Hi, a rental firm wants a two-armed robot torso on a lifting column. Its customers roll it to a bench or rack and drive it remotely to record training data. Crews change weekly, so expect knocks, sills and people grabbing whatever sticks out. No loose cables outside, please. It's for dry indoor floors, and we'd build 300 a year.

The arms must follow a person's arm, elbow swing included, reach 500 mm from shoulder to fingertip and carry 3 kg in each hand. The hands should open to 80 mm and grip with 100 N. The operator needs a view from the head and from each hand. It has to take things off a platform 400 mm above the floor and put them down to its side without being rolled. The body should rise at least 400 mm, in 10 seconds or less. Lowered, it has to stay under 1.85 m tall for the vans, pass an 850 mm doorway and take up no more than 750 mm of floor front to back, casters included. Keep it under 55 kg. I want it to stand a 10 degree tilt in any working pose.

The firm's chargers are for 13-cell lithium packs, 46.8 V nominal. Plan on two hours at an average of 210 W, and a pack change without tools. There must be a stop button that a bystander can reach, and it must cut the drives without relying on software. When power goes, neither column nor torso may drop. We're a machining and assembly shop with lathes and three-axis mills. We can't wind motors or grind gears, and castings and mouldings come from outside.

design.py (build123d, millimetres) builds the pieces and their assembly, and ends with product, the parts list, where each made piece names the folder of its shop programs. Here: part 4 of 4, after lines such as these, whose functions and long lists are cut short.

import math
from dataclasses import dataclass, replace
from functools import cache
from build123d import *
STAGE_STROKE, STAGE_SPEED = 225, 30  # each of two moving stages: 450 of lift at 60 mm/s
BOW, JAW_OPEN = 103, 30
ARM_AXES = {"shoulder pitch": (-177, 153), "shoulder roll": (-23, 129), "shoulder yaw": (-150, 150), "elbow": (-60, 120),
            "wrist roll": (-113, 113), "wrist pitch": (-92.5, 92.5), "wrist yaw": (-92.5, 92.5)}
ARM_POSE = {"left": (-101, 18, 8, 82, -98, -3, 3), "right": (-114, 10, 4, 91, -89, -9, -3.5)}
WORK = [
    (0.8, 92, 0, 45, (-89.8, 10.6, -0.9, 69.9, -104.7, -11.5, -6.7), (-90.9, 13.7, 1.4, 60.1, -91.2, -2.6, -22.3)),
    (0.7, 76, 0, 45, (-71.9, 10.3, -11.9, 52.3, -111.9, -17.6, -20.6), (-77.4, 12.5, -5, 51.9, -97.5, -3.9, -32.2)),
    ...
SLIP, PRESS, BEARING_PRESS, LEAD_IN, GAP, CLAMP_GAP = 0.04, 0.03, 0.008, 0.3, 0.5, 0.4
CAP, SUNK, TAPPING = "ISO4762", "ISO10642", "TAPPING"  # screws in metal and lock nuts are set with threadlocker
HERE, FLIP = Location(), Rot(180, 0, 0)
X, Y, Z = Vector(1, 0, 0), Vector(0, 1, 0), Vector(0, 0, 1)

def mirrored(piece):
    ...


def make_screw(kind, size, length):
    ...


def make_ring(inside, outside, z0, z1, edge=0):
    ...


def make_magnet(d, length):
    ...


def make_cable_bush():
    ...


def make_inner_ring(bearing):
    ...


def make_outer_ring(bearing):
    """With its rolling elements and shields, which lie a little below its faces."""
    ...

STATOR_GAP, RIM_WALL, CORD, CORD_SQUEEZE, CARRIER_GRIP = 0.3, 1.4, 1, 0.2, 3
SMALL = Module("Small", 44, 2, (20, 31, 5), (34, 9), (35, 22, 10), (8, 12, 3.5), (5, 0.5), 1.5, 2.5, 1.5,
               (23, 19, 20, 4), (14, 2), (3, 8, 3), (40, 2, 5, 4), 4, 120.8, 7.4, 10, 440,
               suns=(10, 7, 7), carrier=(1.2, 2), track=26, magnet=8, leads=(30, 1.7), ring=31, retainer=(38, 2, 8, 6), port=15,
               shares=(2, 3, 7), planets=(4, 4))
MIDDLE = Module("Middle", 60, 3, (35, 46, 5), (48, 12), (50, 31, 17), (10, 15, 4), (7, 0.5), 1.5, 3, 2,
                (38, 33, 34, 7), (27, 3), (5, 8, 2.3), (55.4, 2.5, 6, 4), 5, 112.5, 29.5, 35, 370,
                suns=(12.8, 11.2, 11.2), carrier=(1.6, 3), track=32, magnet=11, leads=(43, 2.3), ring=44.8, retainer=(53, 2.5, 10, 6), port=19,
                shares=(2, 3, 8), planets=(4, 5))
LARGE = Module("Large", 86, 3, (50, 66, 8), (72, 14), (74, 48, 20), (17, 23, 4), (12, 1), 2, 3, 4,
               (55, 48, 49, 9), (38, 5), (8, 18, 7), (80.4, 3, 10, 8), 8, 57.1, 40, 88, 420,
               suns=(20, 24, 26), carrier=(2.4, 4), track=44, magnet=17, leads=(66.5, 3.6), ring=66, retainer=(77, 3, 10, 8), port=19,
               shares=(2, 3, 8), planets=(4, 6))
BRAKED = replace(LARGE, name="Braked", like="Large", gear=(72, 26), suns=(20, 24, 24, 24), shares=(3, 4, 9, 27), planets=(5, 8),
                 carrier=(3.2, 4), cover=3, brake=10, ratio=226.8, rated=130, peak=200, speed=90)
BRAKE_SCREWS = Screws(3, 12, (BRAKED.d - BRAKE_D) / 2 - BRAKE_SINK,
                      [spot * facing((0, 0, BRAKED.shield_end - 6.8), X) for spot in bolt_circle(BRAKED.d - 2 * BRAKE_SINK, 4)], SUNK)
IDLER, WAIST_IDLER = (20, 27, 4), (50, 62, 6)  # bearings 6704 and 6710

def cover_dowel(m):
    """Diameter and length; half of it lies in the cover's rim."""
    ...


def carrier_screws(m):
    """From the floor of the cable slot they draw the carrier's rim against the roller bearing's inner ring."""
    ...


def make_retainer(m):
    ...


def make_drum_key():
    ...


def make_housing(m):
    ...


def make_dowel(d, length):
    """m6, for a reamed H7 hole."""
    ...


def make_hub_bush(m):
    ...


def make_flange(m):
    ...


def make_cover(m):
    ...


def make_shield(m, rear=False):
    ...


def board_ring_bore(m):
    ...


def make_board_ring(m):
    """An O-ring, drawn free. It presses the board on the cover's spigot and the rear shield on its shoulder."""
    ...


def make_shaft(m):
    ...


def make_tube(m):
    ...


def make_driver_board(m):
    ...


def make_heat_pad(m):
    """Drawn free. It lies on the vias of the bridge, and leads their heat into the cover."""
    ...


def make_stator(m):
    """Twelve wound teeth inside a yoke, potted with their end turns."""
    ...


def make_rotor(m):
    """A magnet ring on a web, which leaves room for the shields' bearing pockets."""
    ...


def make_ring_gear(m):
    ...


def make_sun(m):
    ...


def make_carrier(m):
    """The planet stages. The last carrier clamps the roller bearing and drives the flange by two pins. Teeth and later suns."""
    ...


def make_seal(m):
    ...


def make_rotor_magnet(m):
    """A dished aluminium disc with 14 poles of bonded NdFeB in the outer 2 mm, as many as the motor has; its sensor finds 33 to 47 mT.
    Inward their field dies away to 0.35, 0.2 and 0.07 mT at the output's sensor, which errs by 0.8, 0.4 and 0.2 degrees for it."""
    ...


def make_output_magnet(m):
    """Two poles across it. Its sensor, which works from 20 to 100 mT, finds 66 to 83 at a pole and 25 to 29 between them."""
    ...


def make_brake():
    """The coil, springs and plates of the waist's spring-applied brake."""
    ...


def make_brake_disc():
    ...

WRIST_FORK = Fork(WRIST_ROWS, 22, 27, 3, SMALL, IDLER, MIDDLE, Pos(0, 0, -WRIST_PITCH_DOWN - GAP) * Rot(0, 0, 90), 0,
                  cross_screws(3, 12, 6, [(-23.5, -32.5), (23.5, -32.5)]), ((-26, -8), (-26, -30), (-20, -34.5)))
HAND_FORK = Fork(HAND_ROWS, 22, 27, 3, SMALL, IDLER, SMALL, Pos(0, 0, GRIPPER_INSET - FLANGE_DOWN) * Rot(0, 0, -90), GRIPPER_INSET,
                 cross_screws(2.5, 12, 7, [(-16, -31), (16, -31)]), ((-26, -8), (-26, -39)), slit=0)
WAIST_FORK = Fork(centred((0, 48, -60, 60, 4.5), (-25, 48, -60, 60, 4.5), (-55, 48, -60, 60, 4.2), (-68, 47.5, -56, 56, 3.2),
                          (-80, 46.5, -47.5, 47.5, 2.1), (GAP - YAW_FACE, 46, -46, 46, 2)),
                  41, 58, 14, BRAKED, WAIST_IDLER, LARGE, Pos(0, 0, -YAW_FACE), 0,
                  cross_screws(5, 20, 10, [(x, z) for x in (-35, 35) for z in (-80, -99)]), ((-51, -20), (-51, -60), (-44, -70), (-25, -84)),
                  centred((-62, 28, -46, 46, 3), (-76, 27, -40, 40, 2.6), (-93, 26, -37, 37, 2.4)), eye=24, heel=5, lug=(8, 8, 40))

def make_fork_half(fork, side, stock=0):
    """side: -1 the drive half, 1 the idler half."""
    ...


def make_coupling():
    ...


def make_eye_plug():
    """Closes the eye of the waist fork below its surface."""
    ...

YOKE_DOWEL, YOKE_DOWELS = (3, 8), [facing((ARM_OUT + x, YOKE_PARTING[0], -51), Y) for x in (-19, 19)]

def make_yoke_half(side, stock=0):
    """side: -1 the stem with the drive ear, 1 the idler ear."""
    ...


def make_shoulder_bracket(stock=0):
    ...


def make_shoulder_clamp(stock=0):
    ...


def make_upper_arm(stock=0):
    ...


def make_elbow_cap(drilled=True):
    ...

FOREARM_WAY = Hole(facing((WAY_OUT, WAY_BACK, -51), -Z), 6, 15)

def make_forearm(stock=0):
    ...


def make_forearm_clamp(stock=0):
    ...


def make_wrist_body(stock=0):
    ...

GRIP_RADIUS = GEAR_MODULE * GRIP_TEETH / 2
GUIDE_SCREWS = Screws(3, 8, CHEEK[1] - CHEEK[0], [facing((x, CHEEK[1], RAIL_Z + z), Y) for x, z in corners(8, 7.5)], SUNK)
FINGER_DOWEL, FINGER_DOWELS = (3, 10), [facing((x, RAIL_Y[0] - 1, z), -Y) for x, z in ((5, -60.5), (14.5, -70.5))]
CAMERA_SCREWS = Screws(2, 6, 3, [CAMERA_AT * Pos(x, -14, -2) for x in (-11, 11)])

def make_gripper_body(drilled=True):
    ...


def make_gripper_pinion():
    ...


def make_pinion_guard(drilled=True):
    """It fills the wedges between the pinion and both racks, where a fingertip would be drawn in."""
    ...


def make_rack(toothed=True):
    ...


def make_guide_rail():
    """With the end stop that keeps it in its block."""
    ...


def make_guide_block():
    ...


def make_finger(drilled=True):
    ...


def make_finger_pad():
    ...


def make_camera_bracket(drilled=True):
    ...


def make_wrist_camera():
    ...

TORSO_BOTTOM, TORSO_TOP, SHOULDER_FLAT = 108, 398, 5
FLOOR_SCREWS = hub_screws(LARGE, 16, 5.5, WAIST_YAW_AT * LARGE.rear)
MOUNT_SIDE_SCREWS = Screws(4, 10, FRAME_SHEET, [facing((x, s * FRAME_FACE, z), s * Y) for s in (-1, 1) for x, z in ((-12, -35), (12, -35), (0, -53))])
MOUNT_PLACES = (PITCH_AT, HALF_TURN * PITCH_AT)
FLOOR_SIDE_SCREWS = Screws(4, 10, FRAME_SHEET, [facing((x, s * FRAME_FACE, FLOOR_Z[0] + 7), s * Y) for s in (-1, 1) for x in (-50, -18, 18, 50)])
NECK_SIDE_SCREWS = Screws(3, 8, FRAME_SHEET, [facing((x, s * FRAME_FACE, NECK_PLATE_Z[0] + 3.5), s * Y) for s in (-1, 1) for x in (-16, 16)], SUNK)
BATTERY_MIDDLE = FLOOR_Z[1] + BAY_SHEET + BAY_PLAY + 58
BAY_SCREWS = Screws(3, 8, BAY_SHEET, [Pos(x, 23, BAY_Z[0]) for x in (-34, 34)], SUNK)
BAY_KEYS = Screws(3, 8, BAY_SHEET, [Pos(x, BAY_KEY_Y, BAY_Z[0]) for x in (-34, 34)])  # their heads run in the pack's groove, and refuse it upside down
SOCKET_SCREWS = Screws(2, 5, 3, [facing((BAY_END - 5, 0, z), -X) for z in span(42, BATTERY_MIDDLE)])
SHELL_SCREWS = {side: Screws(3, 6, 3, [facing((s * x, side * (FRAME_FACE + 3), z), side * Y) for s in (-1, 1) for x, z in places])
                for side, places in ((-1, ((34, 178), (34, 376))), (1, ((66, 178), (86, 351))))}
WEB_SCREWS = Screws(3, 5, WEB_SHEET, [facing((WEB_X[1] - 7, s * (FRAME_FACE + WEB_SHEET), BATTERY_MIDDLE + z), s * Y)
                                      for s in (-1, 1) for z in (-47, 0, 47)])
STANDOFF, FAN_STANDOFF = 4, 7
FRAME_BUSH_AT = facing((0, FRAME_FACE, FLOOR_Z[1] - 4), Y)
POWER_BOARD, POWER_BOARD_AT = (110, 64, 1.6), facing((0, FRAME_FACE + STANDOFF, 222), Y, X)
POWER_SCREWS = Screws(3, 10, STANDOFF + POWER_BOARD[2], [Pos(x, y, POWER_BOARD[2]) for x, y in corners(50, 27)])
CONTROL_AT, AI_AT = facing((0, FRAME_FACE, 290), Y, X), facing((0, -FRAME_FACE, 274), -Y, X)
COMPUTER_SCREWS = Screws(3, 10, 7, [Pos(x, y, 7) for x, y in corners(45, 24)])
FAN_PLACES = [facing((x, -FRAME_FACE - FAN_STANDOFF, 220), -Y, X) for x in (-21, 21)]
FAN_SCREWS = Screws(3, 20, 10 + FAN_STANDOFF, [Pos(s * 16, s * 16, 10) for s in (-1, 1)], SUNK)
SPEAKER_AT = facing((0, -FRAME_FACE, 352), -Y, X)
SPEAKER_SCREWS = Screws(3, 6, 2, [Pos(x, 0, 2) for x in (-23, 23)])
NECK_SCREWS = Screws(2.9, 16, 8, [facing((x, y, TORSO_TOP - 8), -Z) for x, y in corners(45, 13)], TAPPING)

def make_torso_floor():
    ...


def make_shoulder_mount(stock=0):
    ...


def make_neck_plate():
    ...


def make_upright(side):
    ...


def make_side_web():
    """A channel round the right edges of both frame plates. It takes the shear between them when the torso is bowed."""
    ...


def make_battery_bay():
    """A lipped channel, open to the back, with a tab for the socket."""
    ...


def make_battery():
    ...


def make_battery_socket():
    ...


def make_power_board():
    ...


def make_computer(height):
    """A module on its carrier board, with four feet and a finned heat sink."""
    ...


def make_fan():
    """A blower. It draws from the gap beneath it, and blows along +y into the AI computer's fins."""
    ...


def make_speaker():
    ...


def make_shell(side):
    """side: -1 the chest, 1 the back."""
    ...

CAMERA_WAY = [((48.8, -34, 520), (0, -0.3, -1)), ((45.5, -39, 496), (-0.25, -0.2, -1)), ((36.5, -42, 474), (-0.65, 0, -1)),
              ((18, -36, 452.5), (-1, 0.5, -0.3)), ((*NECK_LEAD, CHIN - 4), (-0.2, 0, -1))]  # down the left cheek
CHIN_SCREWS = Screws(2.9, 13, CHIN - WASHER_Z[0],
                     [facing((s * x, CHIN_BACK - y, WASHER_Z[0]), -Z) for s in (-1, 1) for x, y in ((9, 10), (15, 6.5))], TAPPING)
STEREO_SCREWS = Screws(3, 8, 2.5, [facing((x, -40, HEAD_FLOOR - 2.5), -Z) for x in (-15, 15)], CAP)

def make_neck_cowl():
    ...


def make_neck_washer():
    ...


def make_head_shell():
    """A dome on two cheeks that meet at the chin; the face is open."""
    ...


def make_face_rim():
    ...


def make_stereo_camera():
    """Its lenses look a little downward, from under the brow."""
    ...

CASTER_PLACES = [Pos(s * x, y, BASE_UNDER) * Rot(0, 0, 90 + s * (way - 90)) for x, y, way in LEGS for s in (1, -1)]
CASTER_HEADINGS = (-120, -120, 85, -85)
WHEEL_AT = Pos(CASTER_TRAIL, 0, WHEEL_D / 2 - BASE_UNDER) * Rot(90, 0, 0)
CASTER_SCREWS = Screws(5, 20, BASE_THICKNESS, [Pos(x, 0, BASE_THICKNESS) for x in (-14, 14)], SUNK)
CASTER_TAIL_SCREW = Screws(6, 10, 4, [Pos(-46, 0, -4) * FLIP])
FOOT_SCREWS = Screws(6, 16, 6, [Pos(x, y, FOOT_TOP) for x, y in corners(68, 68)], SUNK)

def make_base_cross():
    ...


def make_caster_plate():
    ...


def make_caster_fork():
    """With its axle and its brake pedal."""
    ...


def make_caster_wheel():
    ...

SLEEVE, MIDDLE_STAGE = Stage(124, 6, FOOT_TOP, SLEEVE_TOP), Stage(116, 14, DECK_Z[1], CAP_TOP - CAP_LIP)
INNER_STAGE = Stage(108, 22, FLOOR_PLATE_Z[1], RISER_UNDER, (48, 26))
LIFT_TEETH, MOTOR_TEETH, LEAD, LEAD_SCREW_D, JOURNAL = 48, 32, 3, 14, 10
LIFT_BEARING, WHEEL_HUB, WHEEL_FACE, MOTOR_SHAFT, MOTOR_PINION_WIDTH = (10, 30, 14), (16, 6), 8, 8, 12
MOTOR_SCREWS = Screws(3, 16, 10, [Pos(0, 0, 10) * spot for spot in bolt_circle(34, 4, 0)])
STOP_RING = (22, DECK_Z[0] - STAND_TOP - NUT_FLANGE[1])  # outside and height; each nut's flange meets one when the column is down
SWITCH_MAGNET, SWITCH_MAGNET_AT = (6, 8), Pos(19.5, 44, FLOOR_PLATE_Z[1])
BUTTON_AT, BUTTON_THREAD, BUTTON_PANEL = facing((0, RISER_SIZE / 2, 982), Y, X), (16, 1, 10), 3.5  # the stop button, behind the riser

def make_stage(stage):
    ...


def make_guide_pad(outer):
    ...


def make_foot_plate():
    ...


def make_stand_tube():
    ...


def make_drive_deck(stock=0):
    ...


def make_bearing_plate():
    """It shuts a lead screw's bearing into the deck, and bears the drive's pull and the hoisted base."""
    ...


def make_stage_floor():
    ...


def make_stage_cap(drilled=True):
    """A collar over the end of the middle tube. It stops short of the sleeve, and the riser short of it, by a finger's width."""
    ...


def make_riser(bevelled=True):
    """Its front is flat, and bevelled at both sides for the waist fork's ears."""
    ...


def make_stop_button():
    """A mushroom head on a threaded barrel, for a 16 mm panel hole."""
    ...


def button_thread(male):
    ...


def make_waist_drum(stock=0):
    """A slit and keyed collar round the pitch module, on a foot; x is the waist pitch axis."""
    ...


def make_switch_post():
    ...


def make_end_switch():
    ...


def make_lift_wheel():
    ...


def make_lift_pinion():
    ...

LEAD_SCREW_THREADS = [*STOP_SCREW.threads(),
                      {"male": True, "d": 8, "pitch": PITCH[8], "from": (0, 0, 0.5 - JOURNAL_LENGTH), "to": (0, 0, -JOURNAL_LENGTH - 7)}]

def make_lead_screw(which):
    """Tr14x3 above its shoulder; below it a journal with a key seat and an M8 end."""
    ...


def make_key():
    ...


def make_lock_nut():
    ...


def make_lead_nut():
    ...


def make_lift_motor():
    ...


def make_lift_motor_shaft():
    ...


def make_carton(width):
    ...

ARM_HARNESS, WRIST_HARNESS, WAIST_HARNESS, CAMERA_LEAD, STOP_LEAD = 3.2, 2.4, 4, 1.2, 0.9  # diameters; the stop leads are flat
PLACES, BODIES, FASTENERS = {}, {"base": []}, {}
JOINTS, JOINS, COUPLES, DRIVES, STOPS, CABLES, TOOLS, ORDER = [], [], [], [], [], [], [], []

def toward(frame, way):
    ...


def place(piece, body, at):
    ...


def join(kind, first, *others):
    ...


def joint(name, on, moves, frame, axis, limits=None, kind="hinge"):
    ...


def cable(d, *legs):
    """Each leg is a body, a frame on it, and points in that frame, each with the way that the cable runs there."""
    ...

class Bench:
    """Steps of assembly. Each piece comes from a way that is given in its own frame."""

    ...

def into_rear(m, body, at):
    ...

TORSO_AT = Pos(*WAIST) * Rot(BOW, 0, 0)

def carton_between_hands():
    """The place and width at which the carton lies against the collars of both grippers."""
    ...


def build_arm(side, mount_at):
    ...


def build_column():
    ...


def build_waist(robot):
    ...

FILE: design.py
def build_upper_body(waist_module):
    bench, body, at = Bench("upper body"), "torso", TORSO_AT
    bench.bring(waist_module, at, -Z)
    bench.fit("Torso floor", body, at)
    bench.screw(FLOOR_SCREWS, body, at)
    bay = bench.fit("Battery bay", body, at)
    bench.screw(BAY_SCREWS, body, at)
    bench.screw(BAY_KEYS, body, at)
    bench.fit("Battery socket", body, at, -X)
    bench.screw(SOCKET_SCREWS, body, at)
    bench.fit("Chest frame plate", body, at, -Y)
    join("press", bench.fit("Back frame plate", body, at, Y), bench.fit("Cable bush", body, at * FRAME_BUSH_AT, Z, 20))
    bench.screw(FLOOR_SIDE_SCREWS, body, at)
    bench.fit("Side web", body, at, -X)
    bench.screw(WEB_SCREWS, body, at)
    for side, mount in zip(ARM_POSE, MOUNT_PLACES):
        bench.bring(build_arm(side, at * mount), at * mount, Z)
        bench.screw(MOUNT_SIDE_SCREWS, body, at * mount)
    for spot in POWER_SCREWS.spots:
        bench.fit("Board spacer", body, at * POWER_BOARD_AT * spot * Pos(0, 0, -POWER_SCREWS.grip))
    for spot in (fan * spot for fan in FAN_PLACES for spot in FAN_SCREWS.spots):
        bench.fit("Fan spacer", body, at * spot * Pos(0, 0, -FAN_SCREWS.grip))
    fittings = [("Power board", POWER_BOARD_AT, POWER_SCREWS), ("Control computer", CONTROL_AT, COMPUTER_SCREWS),
                ("AI computer", AI_AT, COMPUTER_SCREWS),
                ("Speaker", SPEAKER_AT, SPEAKER_SCREWS), *(("Fan", spot, FAN_SCREWS) for spot in FAN_PLACES)]
    for piece, spot, screws in fittings:
        bench.fit(piece, body, at * spot)
        bench.screw(screws, body, at * spot)
    head = Bench("head")
    shell = head.fit("Head shell", body, at)
    join("glue", shell, head.fit("Face rim", body, at, -Y))
    head.fit("Stereo camera", body, at, -Y)
    head.screw(STEREO_SCREWS, body, at)
    head.fit("Neck cowl", body, at, -Z)
    head.fit("Neck washer", body, at, -Z)
    head.screw(CHIN_SCREWS, body, at)
    head.fit("Neck plate", body, at, -Z)
    head.screw(NECK_SCREWS, body, at)
    bench.bring(head, at, Z)
    bench.screw(NECK_SIDE_SCREWS, body, at)
    for piece, side in (("Chest shell", -1), ("Back shell", 1)):
        moves = [(0, 50 * side, 0), (5, 15 * side, 0), (3, 20 * side, 0), (0, 0, -320)]  # between the arms
        bench.steps.append({"put": [place(piece, body, at)], "path": [toward(at, move) for move in moves]})
        bench.screw(SHELL_SCREWS[side], body, at)
    join("snap", bench.fit("Battery", body, at, X, 200), bay)
    return bench


def wire_torso():
    def lead(d, *marks, then=()):
        cable(d, ("torso", TORSO_AT, *marks), *then)

    def forward(x, z=338):
        """Over the battery, from the back plate's window to the chest plate's slot."""
        return ((x, 44, z), -Y), ((x, -44, 322), -Y)

    back, front = 57, -57
    lead(4, ((-88, 6, BATTERY_MIDDLE), Y), ((-87.5, 44, 228), (0, 1, -0.6)), ((-76, 55, 216), (1, 0.2, -0.7)), ((-56, back, 208), X))
    for s, z, mount in zip((1, -1), (237, 229), MOUNT_PLACES):
        lead(ARM_HARNESS, ((54 * s, back, z), X * s), ((68 * s, back, z + 16), Z), ((66 * s, back, 312), Z), ((38 * s, 55, 338), X * -s),
             ((24 * s, 42, 338), -Y), ((22 * s, 16, 332), -Y), then=[into_rear(MIDDLE, "torso", TORSO_AT * mount)])
        for core in (0, 1.3):  # to a fan and back
            lead(1, (((32 + core) * s, 56, 191), -Z), (((38 + core) * s, 54, 176), (0.4 * s, -0.2, -1)), (((50 + core) * s, 36, 161), -Y),
                 (((50 + core) * s, -36, 161), -Y), (((41 + core) * s, -53, 176), (-0.3 * s, 0, 1)), (((29 + core) * s, -58, 200), Z))
    lead(3, ((54, back, 219.5), X), ((73, 54, 240), Z), ((64, 58, 274), (-0.5, 0, 1)), ((48, back, 285), -X))
    lead(2, ((54, back, 204.5), X), ((78, 52, 232), Z), ((71, 53, 316), Z), ((24, 55, 345), -X), *forward(12, 345), ((28, front, 312), (1, 0, -1)),
         ((43, front, 289), -Z))
    lead(2, ((-43, back, 305), Z), ((-26, 56, 330), (1, 0, 1)), *forward(-13), ((-28, front, 312), (-1, 0, -1)), ((-43, front, 289), -Z))
    lead(1.5, ((-40, back, 305), Z), ((-18, 56, 329), (1, 0, 0.6)), *forward(-5), ((-5, -53, 335), Z))
    lead(2, ((30, -34, 532), Y), ((37, -22, 532), X), ((44.5, -30, 524), (0.3, -0.7, -1)), ((48.2, -35.3, 515), (0.15, -0.3, -1)),
         *CAMERA_WAY[1:], ((0, -6, TORSO_TOP), -Z), ((3, -20, 345), (0, -0.5, -1)), ((5, -44, 322), -Y),
         ((22, front, 310), (1, 0, -0.6)), ((40, front, 289), -Z))

def build_robot():
    robot = Bench("robot")
    robot.fit("Base cross", "base", HERE)
    for k, (at, heading) in enumerate(zip(CASTER_PLACES, CASTER_HEADINGS), 1):
        fork, wheel, swung = f"caster {k}", f"wheel {k}", Pos(at.position) * Rot(0, 0, heading)
        robot.step([place("Caster plate", "base", at), place("Caster fork", fork, swung), place("Caster wheel", wheel, swung * WHEEL_AT)], at, -Z, 60)
        robot.screw(CASTER_SCREWS, "base", at)
        robot.screw(CASTER_TAIL_SCREW, "base", at)
        joint(fork, "base", fork, at * Pos(0, 0, -14), Z)
        joint(wheel, fork, wheel, swung * WHEEL_AT, Z)
    robot.bring(build_column(), HERE, Z)
    robot.screw(FOOT_SCREWS, "base")
    build_waist(robot)
    wire_torso()
    robot.fit("Carton", "left hand", carton_between_hands()[0], -Z, 250)
    ORDER.extend(robot.steps)


def show():
    steps, clock = [], 0
    for seconds, bow, turn, jaws, *poses in WORK:
        clock += seconds
        move = {"lift": STAGE_SPEED * clock, "waist pitch": bow - BOW, "waist yaw": turn}
        for (side, drawn), pose in zip(ARM_POSE.items(), poses):
            move |= {f"{side} {axis}": angle - start for axis, angle, start in zip(ARM_AXES, pose, drawn)}
            move[f"{side} gripper"] = math.degrees((jaws - JAW_OPEN) / GRIP_RADIUS)
        steps.append({"move": move, "seconds": seconds, "steady": True})
    return steps


def copies(name, piece):
    return [at * piece for at in PLACES[name]]


def fasteners(name):
    return copies(name, make_screw(*FASTENERS[name]))


def made(name, material, finish, **more):
    return {name: {"folder": name.lower().replace(" ", "_"), "material": material, "finish": finish, **more}}


def bought(name, title, material, finish, grams, **more):
    return {name: {"bought": title, "material": material, "finish": finish, "grams": grams, **more}}


ALUMINIUM, PROFILE, SHEET, CASTING = "aluminium 6061-T6", "aluminium 6063-T6", "aluminium 5052-H32", "aluminium A356"
STEEL, NYLON, MOULDING, RUBBER = "steel C45", "PA12", "PC-ABS V0", "rubber NBR"
SILVER, GRAPHITE, BLACK, BRIGHT, DARK = "#c9ccd6 paint", "#3b3c40 paint", "#1b1b1d plastic", "anodised aluminium", "#2a2a2d anodised"
WAIST_REDUCER = "hollow four-stage planetary reducer set 226.8:1, 72 x 26 mm, 130 N m rated, 200 at peak, 280 in an emergency stop"

if __name__ == "__main__":
    build_robot()
    assembly = Compound(children=[
        *copies("Base cross", make_base_cross()),  # Base cross
        *copies("Caster plate", make_caster_plate()),  # Caster plate
        *copies("Caster fork", make_caster_fork()),  # Caster fork
        *copies("Caster wheel", make_caster_wheel()),  # Caster wheel
        *copies("Foot plate", make_foot_plate()),  # Foot plate
        *copies("Stand tube", make_stand_tube()),  # Stand tube
        *copies("Drive deck", make_drive_deck()),  # Drive deck
        *copies("Bearing plate", make_bearing_plate()),  # Bearing plate
        *copies("Stage floor", make_stage_floor()),  # Stage floor
        *copies("Stage cap", make_stage_cap()),  # Stage cap
        *copies("Switch post", make_switch_post()),  # Switch post
        *copies("Riser", make_riser()),  # Riser
        *copies("Waist drum", make_waist_drum()),  # Waist drum
        *copies("Column sleeve", make_stage(SLEEVE)),  # Column sleeve
        *copies("Middle tube", make_stage(MIDDLE_STAGE)),  # Middle tube
        *copies("Inner tube", make_stage(INNER_STAGE)),  # Inner tube
        *copies("Wide guide pad", make_guide_pad(SLEEVE)),  # Wide guide pad
        *copies("Narrow guide pad", make_guide_pad(MIDDLE_STAGE)),  # Narrow guide pad
        *copies("Lift motor", make_lift_motor()),  # Lift motor
        *copies("Lift motor shaft", make_lift_motor_shaft()),  # Lift motor shaft
        *copies("Lift pinion", make_lift_pinion()),  # Lift pinion
        *copies("Lift wheel", make_lift_wheel()),  # Lift wheel
        *copies("Lower lead screw", make_lead_screw("Lower")),  # Lower lead screw
        *copies("Lower lead nut", make_lead_nut()),  # Lower lead nut
        *copies("Upper lead screw", make_lead_screw("Upper")),  # Upper lead screw
        *copies("Upper lead nut", make_lead_nut()),  # Upper lead nut
        *copies("Lift bearing inner ring", make_inner_ring(LIFT_BEARING)),  # Lift bearing inner ring
        *copies("Lift bearing outer ring", make_outer_ring(LIFT_BEARING)),  # Lift bearing outer ring
        *copies("Parallel key", make_key()),  # Parallel key
        *copies("Lock nut", make_lock_nut()),  # Lock nut
        *copies("End switch", make_end_switch()),  # End switch
        *copies("Stop washer", make_ring(5.3, 20, 0, 2)),  # Stop washer
        *copies("Stop ring", make_ring(LEAD_SCREW_D + SLIP, STOP_RING[0], 0, STOP_RING[1], 0.2)),  # Stop ring
        *copies("Waist idler bearing inner ring", make_inner_ring(WAIST_IDLER)),  # Waist idler bearing inner ring
        *copies("Waist idler bearing outer ring", make_outer_ring(WAIST_IDLER)),  # Waist idler bearing outer ring
        *copies("Idler bearing inner ring", make_inner_ring(IDLER)),  # Idler bearing inner ring
        *copies("Idler bearing outer ring", make_outer_ring(IDLER)),  # Idler bearing outer ring
        *copies("Small dowel", make_dowel(*SMALL.dowel[:2])),  # Small dowel
        *copies("Middle dowel", make_dowel(*MIDDLE.dowel[:2])),  # Middle dowel
        *copies("Large dowel", make_dowel(*LARGE.dowel[:2])),  # Large dowel
        *copies("Small cover dowel", make_dowel(*cover_dowel(SMALL))),  # Small cover dowel
        *copies("Middle cover dowel", make_dowel(*cover_dowel(MIDDLE))),  # Middle cover dowel
        *copies("Large cover dowel", make_dowel(*cover_dowel(LARGE))),  # Large cover dowel
        *copies("Yoke dowel", make_dowel(*YOKE_DOWEL)),  # Yoke dowel
        *copies("Finger dowel", make_dowel(*FINGER_DOWEL)),  # Finger dowel
        *copies("Switch magnet", make_magnet(*SWITCH_MAGNET)),  # Switch magnet
        *copies("Cable bush", make_cable_bush()),  # Cable bush
        *copies("Cable liner", make_ring(5, FOREARM_WAY.d - 0.1, -9.2, -1.2)),  # Cable liner
        *copies("Neck washer", make_neck_washer()),  # Neck washer
        *copies("Waist coupling", make_coupling()),  # Waist coupling
        *copies("Eye plug", make_eye_plug()),  # Eye plug
        *copies("Waist fork drive half", make_fork_half(WAIST_FORK, -1)),  # Waist fork drive half
        *copies("Waist fork idler half", make_fork_half(WAIST_FORK, 1)),  # Waist fork idler half
        *copies("Wrist fork drive half", make_fork_half(WRIST_FORK, -1)),  # Wrist fork drive half
        *copies("Wrist fork idler half", make_fork_half(WRIST_FORK, 1)),  # Wrist fork idler half
        *copies("Hand fork drive half", make_fork_half(HAND_FORK, -1)),  # Hand fork drive half
        *copies("Hand fork idler half", make_fork_half(HAND_FORK, 1)),  # Hand fork idler half
        *copies("Small housing", make_housing(SMALL)),  # Small housing
        *copies("Small rear cover", make_cover(SMALL)),  # Small rear cover
        *copies("Small rotor shaft", make_shaft(SMALL)),  # Small rotor shaft
        *copies("Small cable tube", make_tube(SMALL)),  # Small cable tube
        *copies("Small ring gear", make_ring_gear(SMALL)),  # Small ring gear
        *copies("Small planet carrier", make_carrier(SMALL)),  # Small planet carrier
        *copies("Small sun gear", make_sun(SMALL)),  # Small sun gear
        *copies("Middle housing", make_housing(MIDDLE)),  # Middle housing
        *copies("Middle rear cover", make_cover(MIDDLE)),  # Middle rear cover
        *copies("Middle rotor shaft", make_shaft(MIDDLE)),  # Middle rotor shaft
        *copies("Middle cable tube", make_tube(MIDDLE)),  # Middle cable tube
        *copies("Middle ring gear", make_ring_gear(MIDDLE)),  # Middle ring gear
        *copies("Middle planet carrier", make_carrier(MIDDLE)),  # Middle planet carrier
        *copies("Middle sun gear", make_sun(MIDDLE)),  # Middle sun gear
        *copies("Large housing", make_housing(LARGE)),  # Large housing
        *copies("Large rear cover", make_cover(LARGE)),  # Large rear cover
        *copies("Large rotor shaft", make_shaft(LARGE)),  # Large rotor shaft
        *copies("Large cable tube", make_tube(LARGE)),  # Large cable tube
        *copies("Large ring gear", make_ring_gear(LARGE)),  # Large ring gear
        *copies("Large planet carrier", make_carrier(LARGE)),  # Large planet carrier
        *copies("Large sun gear", make_sun(LARGE)),  # Large sun gear
        *copies("Braked housing", make_housing(BRAKED)),  # Braked housing
        *copies("Braked rear cover", make_cover(BRAKED)),  # Braked rear cover
        *copies("Braked rotor shaft", make_shaft(BRAKED)),  # Braked rotor shaft
        *copies("Braked cable tube", make_tube(BRAKED)),  # Braked cable tube
        *copies("Braked ring gear", make_ring_gear(BRAKED)),  # Braked ring gear
        *copies("Braked planet carrier", make_carrier(BRAKED)),  # Braked planet carrier
        *copies("Braked sun gear", make_sun(BRAKED)),  # Braked sun gear
        *copies("Small output flange", make_flange(SMALL)),  # Small output flange
        *copies("Small end shield", make_shield(SMALL)),  # Small end shield
        *copies("Small driver board", make_driver_board(SMALL)),  # Small driver board
        *copies("Small stator", make_stator(SMALL)),  # Small stator
        *copies("Small rotor", make_rotor(SMALL)),  # Small rotor
        *copies("Small roller bearing inner ring", make_inner_ring(SMALL.roller)),  # Small roller bearing inner ring
        *copies("Small roller bearing outer ring", make_outer_ring(SMALL.roller)),  # Small roller bearing outer ring
        *copies("Small rotor bearing inner ring", make_inner_ring(SMALL.ball)),  # Small rotor bearing inner ring
        *copies("Small rotor bearing outer ring", make_outer_ring(SMALL.ball)),  # Small rotor bearing outer ring
        *copies("Small retainer", make_retainer(SMALL)),  # Small retainer
        *copies("Small hub bush", make_hub_bush(SMALL)),  # Small hub bush
        *copies("Small lip seal", make_seal(SMALL)),  # Small lip seal
        *copies("Small rotor encoder ring", make_rotor_magnet(SMALL)),  # Small rotor encoder ring
        *copies("Small output encoder ring", make_output_magnet(SMALL)),  # Small output encoder ring
        *copies("Middle output flange", make_flange(MIDDLE)),  # Middle output flange
        *copies("Middle end shield", make_shield(MIDDLE)),  # Middle end shield
        *copies("Middle driver board", make_driver_board(MIDDLE)),  # Middle driver board
        *copies("Wrist roll driver board", make_driver_board(MIDDLE)),  # Wrist roll driver board
        *copies("Middle stator", make_stator(MIDDLE)),  # Middle stator
        *copies("Middle rotor", make_rotor(MIDDLE)),  # Middle rotor
        *copies("Middle roller bearing inner ring", make_inner_ring(MIDDLE.roller)),  # Middle roller bearing inner ring
        *copies("Middle roller bearing outer ring", make_outer_ring(MIDDLE.roller)),  # Middle roller bearing outer ring
        *copies("Middle rotor bearing inner ring", make_inner_ring(MIDDLE.ball)),  # Middle rotor bearing inner ring
        *copies("Middle rotor bearing outer ring", make_outer_ring(MIDDLE.ball)),  # Middle rotor bearing outer ring
        *copies("Middle retainer", make_retainer(MIDDLE)),  # Middle retainer
        *copies("Middle hub bush", make_hub_bush(MIDDLE)),  # Middle hub bush
        *copies("Middle heat pad", make_heat_pad(MIDDLE)),  # Middle heat pad
        *copies("Middle lip seal", make_seal(MIDDLE)),  # Middle lip seal
        *copies("Middle rotor encoder ring", make_rotor_magnet(MIDDLE)),  # Middle rotor encoder ring
        *copies("Middle output encoder ring", make_output_magnet(MIDDLE)),  # Middle output encoder ring
        *copies("Large output flange", make_flange(LARGE)),  # Large output flange
        *copies("Large end shield", make_shield(LARGE)),  # Large end shield
        *copies("Large driver board", make_driver_board(LARGE)),  # Large driver board
        *copies("Large stator", make_stator(LARGE)),  # Large stator
        *copies("Large rotor", make_rotor(LARGE)),  # Large rotor
        *copies("Large roller bearing inner ring", make_inner_ring(LARGE.roller)),  # Large roller bearing inner ring
        *copies("Large roller bearing outer ring", make_outer_ring(LARGE.roller)),  # Large roller bearing outer ring
        *copies("Large rotor bearing inner ring", make_inner_ring(LARGE.ball)),  # Large rotor bearing inner ring
        *copies("Large rotor bearing outer ring", make_outer_ring(LARGE.ball)),  # Large rotor bearing outer ring
        *copies("Large retainer", make_retainer(LARGE)),  # Large retainer
        *copies("Large hub bush", make_hub_bush(LARGE)),  # Large hub bush
        *copies("Large heat pad", make_heat_pad(LARGE)),  # Large heat pad
        *copies("Large lip seal", make_seal(LARGE)),  # Large lip seal
        *copies("Large rotor encoder ring", make_rotor_magnet(LARGE)),  # Large rotor encoder ring
        *copies("Large output encoder ring", make_output_magnet(LARGE)),  # Large output encoder ring
        *copies("Waist brake", make_brake()),  # Waist brake
        *copies("Waist brake disc", make_brake_disc()),  # Waist brake disc
        *copies("Small rear shield", make_shield(SMALL, rear=True)),  # Small rear shield
        *copies("Middle rear shield", make_shield(MIDDLE, rear=True)),  # Middle rear shield
        *copies("Large rear shield", make_shield(LARGE, rear=True)),  # Large rear shield
        *copies("Braked rear shield", make_shield(BRAKED, rear=True)),  # Braked rear shield
        *copies("Small board ring", make_board_ring(SMALL)),  # Small board ring
        *copies("Middle board ring", make_board_ring(MIDDLE)),  # Middle board ring
        *copies("Large board ring", make_board_ring(LARGE)),  # Large board ring
        *copies("Drum key", make_drum_key()),  # Drum key
        *copies("Stop button", make_stop_button()),  # Stop button
        *copies("Stop button nut", make_ring(BUTTON_THREAD[0], 20, -BUTTON_PANEL - 4, -BUTTON_PANEL)),  # Stop button nut
        *copies("Side web", make_side_web()),  # Side web
        *copies("Torso floor", make_torso_floor()),  # Torso floor
        *copies("Shoulder mount", make_shoulder_mount()),  # Shoulder mount
        *copies("Neck plate", make_neck_plate()),  # Neck plate
        *copies("Chest frame plate", make_upright(-1)),  # Chest frame plate
        *copies("Back frame plate", make_upright(1)),  # Back frame plate
        *copies("Battery bay", make_battery_bay()),  # Battery bay
        *copies("Chest shell", make_shell(-1)),  # Chest shell
        *copies("Back shell", make_shell(1)),  # Back shell
        *copies("Neck cowl", make_neck_cowl()),  # Neck cowl
        *copies("Battery", make_battery()),  # Battery
        *copies("Battery socket", make_battery_socket()),  # Battery socket
        *copies("Power board", make_power_board()),  # Power board
        *copies("Board spacer", make_ring(3.2, 6, 0, STANDOFF)),  # Board spacer
        *copies("Control computer", make_computer(17)),  # Control computer
        *copies("AI computer", make_computer(22)),  # AI computer
        *copies("Fan", make_fan()),  # Fan
        *copies("Fan spacer", make_ring(3.2, 6, 0, FAN_STANDOFF)),  # Fan spacer
        *copies("Speaker", make_speaker()),  # Speaker
        *copies("Face rim", make_face_rim()),  # Face rim
        *copies("Head shell", make_head_shell()),  # Head shell
        *copies("Elbow cap", make_elbow_cap()),  # Elbow cap
        *copies("Camera bracket", make_camera_bracket()),  # Camera bracket
        *copies("Stereo camera", make_stereo_camera()),  # Stereo camera
        *copies("Left shoulder bracket", make_shoulder_bracket()),  # Left shoulder bracket
        *copies("Right shoulder bracket", mirrored(make_shoulder_bracket())),  # Right shoulder bracket
        *copies("Left yoke drive half", make_yoke_half(-1)),  # Left yoke drive half
        *copies("Right yoke drive half", mirrored(make_yoke_half(-1))),  # Right yoke drive half
        *copies("Left yoke idler half", make_yoke_half(1)),  # Left yoke idler half
        *copies("Right yoke idler half", mirrored(make_yoke_half(1))),  # Right yoke idler half
        *copies("Left upper arm", make_upper_arm()),  # Left upper arm
        *copies("Right upper arm", mirrored(make_upper_arm())),  # Right upper arm
        *copies("Left forearm", make_forearm()),  # Left forearm
        *copies("Right forearm", mirrored(make_forearm())),  # Right forearm
        *copies("Left forearm clamp", make_forearm_clamp()),  # Left forearm clamp
        *copies("Right forearm clamp", mirrored(make_forearm_clamp())),  # Right forearm clamp
        *copies("Shoulder clamp", make_shoulder_clamp()),  # Shoulder clamp
        *copies("Wrist body", make_wrist_body()),  # Wrist body
        *copies("Gripper body", make_gripper_body()),  # Gripper body
        *copies("Gripper pinion", make_gripper_pinion()),  # Gripper pinion
        *copies("Pinion guard", make_pinion_guard()),  # Pinion guard
        *copies("Rack", make_rack()),  # Rack
        *copies("Finger", make_finger()),  # Finger
        *copies("Finger pad", make_finger_pad()),  # Finger pad
        *copies("Guide rail", make_guide_rail()),  # Guide rail
        *copies("Guide block", make_guide_block()),  # Guide block
        *copies("Wrist camera", make_wrist_camera()),  # Wrist camera
        *copies("Carton", make_carton(carton_between_hands()[1])),  # Carton
        *fasteners("Countersunk screw M2x4"),  # Countersunk screw M2x4
        *fasteners("Countersunk screw M2x8"),  # Countersunk screw M2x8
        *fasteners("Countersunk screw M2.5x10"),  # Countersunk screw M2.5x10
        *fasteners("Countersunk screw M3x8"),  # Countersunk screw M3x8
        *fasteners("Countersunk screw M3x10"),  # Countersunk screw M3x10
        *fasteners("Countersunk screw M3x12"),  # Countersunk screw M3x12
        *fasteners("Countersunk screw M3x20"),  # Countersunk screw M3x20
        *fasteners("Countersunk screw M5x20"),  # Countersunk screw M5x20
        *fasteners("Countersunk screw M6x16"),  # Countersunk screw M6x16
        *fasteners("Cap screw M2x5"),  # Cap screw M2x5
        *fasteners("Cap screw M2x6"),  # Cap screw M2x6
        *fasteners("Cap screw M2x8"),  # Cap screw M2x8
        *fasteners("Cap screw M2x20"),  # Cap screw M2x20
        *fasteners("Cap screw M2.5x6"),  # Cap screw M2.5x6
        *fasteners("Cap screw M2.5x10"),  # Cap screw M2.5x10
        *fasteners("Cap screw M2.5x12"),  # Cap screw M2.5x12
        *fasteners("Cap screw M2.5x40"),  # Cap screw M2.5x40
        *fasteners("Cap screw M3x5"),  # Cap screw M3x5
        *fasteners("Cap screw M3x6"),  # Cap screw M3x6
        *fasteners("Cap screw M3x8"),  # Cap screw M3x8
        *fasteners("Cap screw M3x10"),  # Cap screw M3x10
        *fasteners("Cap screw M3x12"),  # Cap screw M3x12
        *fasteners("Cap screw M3x14"),  # Cap screw M3x14
        *fasteners("Cap screw M3x16"),  # Cap screw M3x16
        *fasteners("Cap screw M3x40"),  # Cap screw M3x40
        *fasteners("Cap screw M4x10"),  # Cap screw M4x10
        *fasteners("Cap screw M4x16"),  # Cap screw M4x16
        *fasteners("Cap screw M4x25"),  # Cap screw M4x25
        *fasteners("Cap screw M5x10"),  # Cap screw M5x10
        *fasteners("Cap screw M5x12"),  # Cap screw M5x12
        *fasteners("Cap screw M5x16"),  # Cap screw M5x16
        *fasteners("Cap screw M5x20"),  # Cap screw M5x20
        *fasteners("Cap screw M5x30"),  # Cap screw M5x30
        *fasteners("Cap screw M6x10"),  # Cap screw M6x10
        *fasteners("Cap screw M6x20"),  # Cap screw M6x20
        *fasteners("Tapping screw 2.9x13"),  # Tapping screw 2.9x13
        *fasteners("Tapping screw 2.9x16"),  # Tapping screw 2.9x16
    ])

    product = {
        "name": "Dual-arm torso on a lifting column",
        "yearly": 300,
        "pieces": {
            **made("Base cross", "mild steel S235", "#303033 paint"),
            **bought("Caster plate", "braked swivel caster, 75 mm wheel, 80 kg", "steel", "black paint", 130,
                     threads=CASTER_SCREWS.threads(through=11)),
            **bought("Caster fork", "braked swivel caster, 75 mm wheel, 80 kg", "steel", "black paint", 260),
            **bought("Caster wheel", "braked swivel caster, 75 mm wheel, 80 kg", "PA6", BLACK, 120),
            **made("Foot plate", ALUMINIUM, BRIGHT),
            **made("Stand tube", ALUMINIUM, BRIGHT),
            **made("Drive deck", ALUMINIUM, BRIGHT),
            **made("Bearing plate", ALUMINIUM, "aluminium"),
            **made("Stage floor", ALUMINIUM, BRIGHT),
            **made("Stage cap", ALUMINIUM, BRIGHT),
            **made("Switch post", ALUMINIUM, BRIGHT),
            **made("Riser", ALUMINIUM, BRIGHT),
            **made("Waist drum", ALUMINIUM, BRIGHT),
            **made("Column sleeve", PROFILE, BRIGHT),
            **made("Middle tube", PROFILE, BRIGHT),
            **made("Inner tube", PROFILE, BRIGHT),
            **made("Wide guide pad", "acetal (POM)", BLACK),
            **made("Narrow guide pad", "acetal (POM)", BLACK),
            **bought("Lift motor", "brushless servo gear motor 42 mm, 48 V 150 W, 900 rpm, 1.5 N m, with encoder and RS-485 driver", "steel",
                     "black paint", 880, threads=MOTOR_SCREWS.threads()),
            **bought("Lift motor shaft", "brushless servo gear motor 42 mm, 48 V 150 W, 900 rpm, 1.5 N m, with encoder and RS-485 driver", "steel",
                     "steel", 20),
            **made("Lift pinion", STEEL, "blackened steel"),
            **made("Lift wheel", STEEL, "blackened steel"),
            **bought("Lower lead screw", "lead screw Tr14x3 right hand, ends machined, with flanged bronze nut", "steel", "steel", 280,
                     threads=LEAD_SCREW_THREADS),
            **bought("Lower lead nut", "lead screw Tr14x3 right hand, ends machined, with flanged bronze nut", "bronze", "bronze", 70),
            **bought("Upper lead screw", "lead screw Tr14x3 left hand, ends machined, with flanged bronze nut", "steel", "steel", 280,
                     threads=LEAD_SCREW_THREADS),
            **bought("Upper lead nut", "lead screw Tr14x3 left hand, ends machined, with flanged bronze nut", "bronze", "bronze", 70),
            **bought("Lift bearing inner ring", "double-row angular contact ball bearing 3200, 10 x 30 x 14", "steel", "steel", 17.5),
            **bought("Lift bearing outer ring", "double-row angular contact ball bearing 3200, 10 x 30 x 14", "steel", "steel", 32.5),
            **bought("Parallel key", "parallel key DIN 6885 B 3 x 3 x 10", "steel", "steel", 0.7),
            "Lock nut": {"bought": "ISO4035 M8"},
            **bought("End switch", "magnetic reed sensor 8 x 20 x 6, closes within 12 mm", "PBT", BLACK, 5),
            **bought("Stop washer", "large washer 5.3 x 20 x 2", "steel", "zinc steel", 4.5),
            **made("Stop ring", STEEL, "blackened steel"),
            **bought("Waist idler bearing inner ring", "thin-section ball bearing 6710, 50 x 62 x 6", "steel", "steel", 12.6),
            **bought("Waist idler bearing outer ring", "thin-section ball bearing 6710, 50 x 62 x 6", "steel", "steel", 23.4),
            **bought("Idler bearing inner ring", "thin-section ball bearing 6704, 20 x 27 x 4", "steel", "steel", 2.1),
            **bought("Idler bearing outer ring", "thin-section ball bearing 6704, 20 x 27 x 4", "steel", "steel", 3.9),
            "Small dowel": {"bought": "ISO2338 3x8"},
            "Middle dowel": {"bought": "ISO2338 5x8"},
            "Large dowel": {"bought": "ISO2338 8x18"},
            **{f"{m.name} cover dowel": {"bought": "ISO2338 {}x{}".format(*cover_dowel(m))} for m in (SMALL, MIDDLE, LARGE)},
            "Yoke dowel": {"bought": "ISO2338 3x8"},
            "Finger dowel": {"bought": "ISO2338 3x10"},
            "Switch magnet": {"bought": "MAGNET 6x8"},
            **bought("Cable bush", "push-in rubber grommet 7 x 9 x 3", "rubber NBR", "black rubber", 0.2),
            **bought("Cable liner", "nylon bush 5 x 6 x 8", "PA6", BLACK, 0.1),
            **made("Neck washer", "mild steel S235", "blackened steel"),
            **made("Eye plug", NYLON, BLACK),
            **made("Waist fork drive half", CASTING, GRAPHITE),
            **made("Waist fork idler half", CASTING, GRAPHITE),
            **made("Wrist fork drive half", CASTING, SILVER),
            **made("Wrist fork idler half", CASTING, SILVER),
            **made("Hand fork drive half", CASTING, SILVER),
            **made("Hand fork idler half", CASTING, SILVER),
            **made("Small housing", ALUMINIUM, BRIGHT),
            **made("Small rear cover", "aluminium 7075-T6", DARK),
            **made("Small rotor shaft", "stainless steel 303", "stainless steel"),
            **made("Small cable tube", "stainless steel 304", "stainless steel"),
            **bought("Small ring gear", "hollow three-stage planetary reducer set 120.8:1, 34 mm", "steel", "steel", 9.4),
            **bought("Small planet carrier", "hollow three-stage planetary reducer set 120.8:1, 34 mm", "steel", "steel", 28,
                     threads=carrier_screws(SMALL).threads(sum(SMALL.carrier))),
            **bought("Small sun gear", "hollow three-stage planetary reducer set 120.8:1, 34 mm", "steel", "steel", 0.3),
            **made("Middle housing", ALUMINIUM, DARK),
            **made("Middle rear cover", "aluminium 7075-T6", DARK),
            **made("Middle rotor shaft", "stainless steel 303", "stainless steel"),
            **made("Middle cable tube", "stainless steel 304", "stainless steel"),
            **bought("Middle ring gear", "hollow three-stage planetary reducer set 112.5:1, 48 mm", "steel", "steel", 19),
            **bought("Middle planet carrier", "hollow three-stage planetary reducer set 112.5:1, 48 mm", "steel", "steel", 66,
                     threads=carrier_screws(MIDDLE).threads(sum(MIDDLE.carrier))),
            **bought("Middle sun gear", "hollow three-stage planetary reducer set 112.5:1, 48 mm", "steel", "steel", 0.5),
            **made("Large housing", ALUMINIUM, DARK),
            **made("Large rear cover", "aluminium 7075-T6", DARK),
            **made("Large rotor shaft", "stainless steel 303", "stainless steel"),
            **made("Large cable tube", "stainless steel 304", "stainless steel"),
            **bought("Large ring gear", "hollow three-stage planetary reducer set 57.1:1, 72 mm", "steel", "steel", 59),
            **bought("Large planet carrier", "hollow three-stage planetary reducer set 57.1:1, 72 mm", "steel", "steel", 180,
                     threads=carrier_screws(LARGE).threads(sum(LARGE.carrier))),
            **bought("Large sun gear", "hollow three-stage planetary reducer set 57.1:1, 72 mm", "steel", "steel", 1),
            **made("Braked housing", ALUMINIUM, DARK),
            **made("Braked rear cover", "aluminium 7075-T6", DARK),
            **made("Braked rotor shaft", "stainless steel 303", "stainless steel"),
            **made("Braked cable tube", "stainless steel 304", "stainless steel"),
            **bought("Braked ring gear", WAIST_REDUCER, "steel", "steel", 115),
            **bought("Braked planet carrier", WAIST_REDUCER, "steel", "steel", 330,
                     threads=carrier_screws(BRAKED).threads(sum(BRAKED.carrier))),
            **bought("Braked sun gear", WAIST_REDUCER, "steel", "steel", 1),
            **made("Small output flange", "aluminium 7075-T6", DARK),
            **made("Small end shield", ALUMINIUM, "aluminium"),
            **made("Small driver board", "FR4", "green"),
            **bought("Small stator", "frameless brushless motor 35 x 10, 48 V 65 W, 0.07 N m, 0.2 at peak, 9000 rpm", "steel", "copper", 36),
            **bought("Small rotor", "frameless brushless motor 35 x 10, 48 V 65 W, 0.07 N m, 0.2 at peak, 9000 rpm", "steel", "steel", 12),
            **bought("Small roller bearing inner ring", "crossed roller bearing 20 x 31 x 5", "steel", "steel", 5.2),
            **bought("Small roller bearing outer ring", "crossed roller bearing 20 x 31 x 5", "steel", "steel", 9.8),
            **bought("Small rotor bearing inner ring", "shielded ball bearing MR128, 8 x 12 x 3.5", "steel", "steel", 0.3),
            **bought("Small rotor bearing outer ring", "shielded ball bearing MR128, 8 x 12 x 3.5", "steel", "steel", 0.7),
            **made("Small lip seal", RUBBER, "black rubber"),
            **made("Small retainer", "aluminium 7075-T6", DARK),
            **made("Small hub bush", "acetal (POM)", BLACK),
            **bought("Small rotor encoder ring", "14-pole encoder ring magnet on an aluminium disc, for the small rotor", "aluminium", "nickel", 1.9),
            **bought("Small output encoder ring", "diametral encoder ring magnet N42SH, 5 x 8 x 1.5", "steel", "nickel", 0.3),
            **made("Middle output flange", "aluminium 7075-T6", DARK),
            **made("Middle end shield", ALUMINIUM, "aluminium"),
            **made("Middle driver board", "FR4", "green"),
            **made("Wrist roll driver board", "FR4", "green"),
            **bought("Middle stator", "frameless brushless motor 50 x 17, 48 V 220 W, 0.3 N m, 0.9 at peak, 7000 rpm", "steel", "copper", 130),
            **bought("Middle rotor", "frameless brushless motor 50 x 17, 48 V 220 W, 0.3 N m, 0.9 at peak, 7000 rpm", "steel", "steel", 58),
            **bought("Middle roller bearing inner ring", "crossed roller bearing 35 x 46 x 5", "steel", "steel", 8.4),
            **bought("Middle roller bearing outer ring", "crossed roller bearing 35 x 46 x 5", "steel", "steel", 15.6),
            **bought("Middle rotor bearing inner ring", "shielded ball bearing 6700, 10 x 15 x 4", "steel", "steel", 0.7),
            **bought("Middle rotor bearing outer ring", "shielded ball bearing 6700, 10 x 15 x 4", "steel", "steel", 1.3),
            **made("Middle lip seal", RUBBER, "black rubber"),
            **made("Middle retainer", "aluminium 7075-T6", DARK),
            **made("Middle hub bush", "acetal (POM)", BLACK),
            **bought("Middle heat pad", "self-adhesive silicone gap pad 6 W/mK, 30 x 5 x 3.5", "silicone", "grey rubber", 1.6),
            **bought("Middle rotor encoder ring", "14-pole encoder ring magnet on an aluminium disc, for the middle rotor", "aluminium", "nickel", 2.9),
            **bought("Middle output encoder ring", "diametral encoder ring magnet N42SH, 7 x 11 x 1.5", "steel", "nickel", 0.6),
            **made("Large output flange", "aluminium 7075-T6", DARK),
            **made("Large end shield", ALUMINIUM, "aluminium"),
            **made("Large driver board", "FR4", "green"),
            **bought("Large stator", "frameless brushless motor 74 x 20, 48 V 335 W, 0.8 N m, 2.4 at peak, 4000 rpm", "steel", "copper", 360),
            **bought("Large rotor", "frameless brushless motor 74 x 20, 48 V 335 W, 0.8 N m, 2.4 at peak, 4000 rpm", "steel", "steel", 140),
            **bought("Large roller bearing inner ring", "crossed roller bearing 50 x 66 x 8", "steel", "steel", 28.0),
            **bought("Large roller bearing outer ring", "crossed roller bearing 50 x 66 x 8", "steel", "steel", 52.0),
            **bought("Large rotor bearing inner ring", "shielded ball bearing 6703, 17 x 23 x 4", "steel", "steel", 1.4),
            **bought("Large rotor bearing outer ring", "shielded ball bearing 6703, 17 x 23 x 4", "steel", "steel", 2.6),
            **made("Large lip seal", RUBBER, "black rubber"),
            **made("Large retainer", "aluminium 7075-T6", DARK),
            **made("Large hub bush", "acetal (POM)", BLACK),
            **bought("Large heat pad", "self-adhesive silicone gap pad 6 W/mK, 46 x 10 x 3.5", "silicone", "grey rubber", 4.8),
            **bought("Large rotor encoder ring", "14-pole encoder ring magnet on an aluminium disc, for the large rotor", "aluminium", "nickel", 4.8),
            **bought("Large output encoder ring", "diametral encoder ring magnet N42SH, 12 x 17 x 1.5", "steel", "nickel", 1.3),
            **bought("Waist brake", "spring-applied brake 72.5 x 10, 48 V 8 W, 1.1 N m", "steel", "blackened steel", 210, threads=BRAKE_SCREWS.threads()),
            **bought("Waist brake disc", "spring-applied brake 72.5 x 10, 48 V 8 W, 1.1 N m", "steel", "steel", 35),
            **made("Small rear shield", ALUMINIUM, "aluminium"),
            **made("Middle rear shield", ALUMINIUM, "aluminium"),
            **made("Large rear shield", ALUMINIUM, "aluminium"),
            **made("Braked rear shield", ALUMINIUM, "aluminium"),

            **{f"{m.name} board ring": {"bought": f"ORING {board_ring_bore(m)}x{CORD}"} for m in (SMALL, MIDDLE, LARGE)},
            **bought("Waist coupling", "keyed wire-to-wire connector pair Micro-Fit 3.0, 12 poles, 5 A each, on an adhesive mount", "PA6", BLACK, 6),
            **bought("Drum key", "parallel key DIN 6885 A 6 x 6 x 25", "steel", "steel", 6.7),
            **bought("Stop button", "emergency stop switch 16 mm, latching, two opening contacts, 30 V 1 A", "PA6", "#c0281e plastic", 14,
                     threads=button_thread(True)),
            **bought("Stop button nut", "ring nut M16 x 1", "PA6", BLACK, 0.5, threads=button_thread(False)),
            **made("Side web", SHEET, "aluminium"),
            **made("Torso floor", ALUMINIUM, "aluminium"),
            **made("Shoulder mount", ALUMINIUM, "aluminium"),
            **made("Neck plate", ALUMINIUM, "aluminium"),
            **made("Chest frame plate", ALUMINIUM, "aluminium"),
            **made("Back frame plate", ALUMINIUM, "aluminium"),
            **made("Battery bay", SHEET, "aluminium"),
            **made("Chest shell", MOULDING, SILVER),
            **made("Back shell", MOULDING, SILVER),
            **made("Neck cowl", MOULDING, GRAPHITE),
            **bought("Battery", "lithium-ion battery pack 13S 46.8 V 9 Ah with protection board, thermistor, latch and power switch", "PC-ABS V0",
                     "#b4b7c0 plastic", 2450),
            **bought("Battery socket", "keyed blind-mate battery connector 60 V 60 A", "PA6", BLACK, 14),
            **made("Power board", "FR4", "green"),
            **bought("Board spacer", "spacer 3.2 x 6 x 4", "aluminium", "aluminium", 0.2),
            **bought("Control computer", "eight-core control computer 12 V 12 W with heat sink, RS-485, radio, inertial sensor and microphones", "FR4",
                     "#20342a plastic", 130),
            **bought("AI computer", "AI computer 100 TOPS 12 V 25 W with carrier, two 100BASE-T1 ports and heat sink", "FR4", "#20342a plastic", 190),
            **bought("Fan", "blower fan 40 x 10, 12 V 1 W", "PBT", BLACK, 14),
            **bought("Fan spacer", "spacer 3.2 x 6 x 7", "aluminium", "aluminium", 0.4),
            **bought("Speaker", "speaker 36 mm 4 ohm 5 W", "steel", BLACK, 28),
            **made("Face rim", NYLON, SILVER),
            **made("Head shell", NYLON, GRAPHITE),
            **made("Elbow cap", MOULDING, GRAPHITE),
            **made("Camera bracket", CASTING, GRAPHITE),
            **bought("Stereo camera", "USB stereo camera 5 V 2 W, 60 mm base", "ABS", BLACK, 110, threads=STEREO_SCREWS.threads()),
            **made("Left shoulder bracket", CASTING, SILVER),
            **made("Right shoulder bracket", CASTING, SILVER),
            **made("Left yoke drive half", CASTING, SILVER),
            **made("Right yoke drive half", CASTING, SILVER),
            **made("Left yoke idler half", CASTING, SILVER),
            **made("Right yoke idler half", CASTING, SILVER),
            **made("Left upper arm", CASTING, SILVER),
            **made("Right upper arm", CASTING, SILVER),
            **made("Left forearm", CASTING, SILVER),
            **made("Right forearm", CASTING, SILVER),
            **made("Left forearm clamp", CASTING, SILVER),
            **made("Right forearm clamp", CASTING, SILVER),
            **made("Shoulder clamp", CASTING, SILVER),
            **made("Wrist body", CASTING, SILVER),
            **made("Gripper body", ALUMINIUM, DARK),
            **made("Gripper pinion", STEEL, "blackened steel"),
            **made("Pinion guard", "acetal (POM)", BLACK),
            **made("Rack", STEEL, "blackened steel"),
            **made("Finger", CASTING, "#222225 paint"),
            **made("Finger pad", "rubber NBR", "black rubber"),
            **bought("Guide rail", "miniature linear guide MGN9H, rail 90 long with end stop", "steel", "steel", 33),
            **bought("Guide block", "miniature linear guide MGN9H, rail 90 long with end stop", "steel", "blackened steel", 26,
                     threads=GUIDE_SCREWS.threads()),
            **bought("Wrist camera", "single-pair Ethernet camera module 100BASE-T1, 24 to 60 V 1.5 W", "ABS", BLACK, 14, threads=CAMERA_SCREWS.threads()),
            **bought("Carton", "carton", "card", "#b5854c paint", 120, prop=True),
            **{name: {"bought": f"{kind} {'M' * (kind != TAPPING)}{size}x{length}", "finish": "blackened steel"}
               for name, (kind, size, length) in FASTENERS.items()},
        },
        # "glue" on a round metal seat is retaining compound.
        "bodies": BODIES, "joins": JOINS, "joints": JOINTS, "stops": STOPS, "couples": COUPLES,
        # The arms' rated torques hold 3 kg in each hand at full stretch. Sideways from a bowed torso, that takes more than the waist yaw's
        # rated torque, but less than its peak. Above rated, each driver sums its motor's heat
        # from the current, and the controller sets the load down before the limit. The arms have no brakes.
        # Over the last 75 mm of each stage the column sinks at 5 mm/s, and backs off if its motor's current shows an obstacle.
        "drives": DRIVES, "tools": TOOLS, "order": ORDER, "show": show(),
        # Rails: 46.8 V, 30 A from the battery to the power board, which fuses each arm's bus at 10 A and the waist's at 15 A, and makes
        # 12 V, 5 A; the wrist roll board fuses the thinner bus that begins on it at 5 A; each driver board makes its own gate supply and 3.3 V;
        # the AI computer feeds the cameras.
        # A bus carries the power that its joints give and lose, not their motors' currents: about 6 A for an arm that raises 3 kg at
        # full stretch by 60 degrees a second. The controller slows the axes to keep each bus under 0.8 of its fuse.
        # Each bus is a loose sleeve of fine-stranded PTFE cores, which twist singly in the bores (0.2% of shear in a strand at the end of a
        # range): for each pole three AWG 22 to the waist, two in the arm and two AWG 24 beyond the wrist roll, an RS-485 pair, and in the arms
        # the wrist camera's pair. A lead passes the bores as crimped contacts, which are then latched in their keyed plug.
        # A module is closed with the lead of its inner socket plugged in. Its other socket looks out of the cover's port, and takes the
        # neighbour's lead through a hatch in the link, or, at wrist roll and gripper, just before the module is seated. Shoulder roll and yaw
        # are closed on one lead as a pair, and so are wrist roll and pitch; that lead is laid into the fork's open channel.
        # The arms have no coupling. The waist's lies in its fork, and is mated before the idler half goes on.
        # An arm's runs through the bores from board to board, shoulder pitch to gripper; the third runs to waist yaw, waist pitch and,
        # coiled, to the lift motor.
        # Each wrist camera hangs on its gripper's board; its pair runs on from socket to socket, and from the shoulder to the AI computer.
        # Each module's board drives its motor by three leads through the rear shield, and reads both encoder rings across a gap.
        # The waist pitch board releases the brake by a lead of its own; on the waist yaw board that outlet is spare.
        # The lift motor's driver reads both end switches, which a magnet in the inner stage's floor closes.
        # The power board feeds both computers and both fans. The control computer drives the speaker, and has a data lead to the
        # AI computer, which takes the stereo camera's lead.
        # Stop: the button behind the column's head has two contacts, each on a twin lead to the power board. Each opens one of two switches
        # in series in the drives' plus lead after a second, without software; so does the control computer, on a stop by radio. In that second
        # the computer brings the axes to rest. Then nothing feeds the bridges or the brake's coil. As their rail falls past 33 V, a switch that no
        # firmware works drops the waist brake, while its motor still holds; the lead screws lock themselves, and the unbraked arms sag,
        # slowed by their driver boards, which short the motors' windings when power goes.
        # Once both contacts are closed again, the first switch precharges the drives' capacitors on a ramp. The battery's button cuts all.
        "cables": CABLES,
        "carries": [{"on": [tool["on"]], "newtons": 10 * tool["payload_kg"]} for tool in TOOLS],
        "spec": {"grams": 51000, "volts": 46.8, "watts": 210, "run_hours": 2},
    }
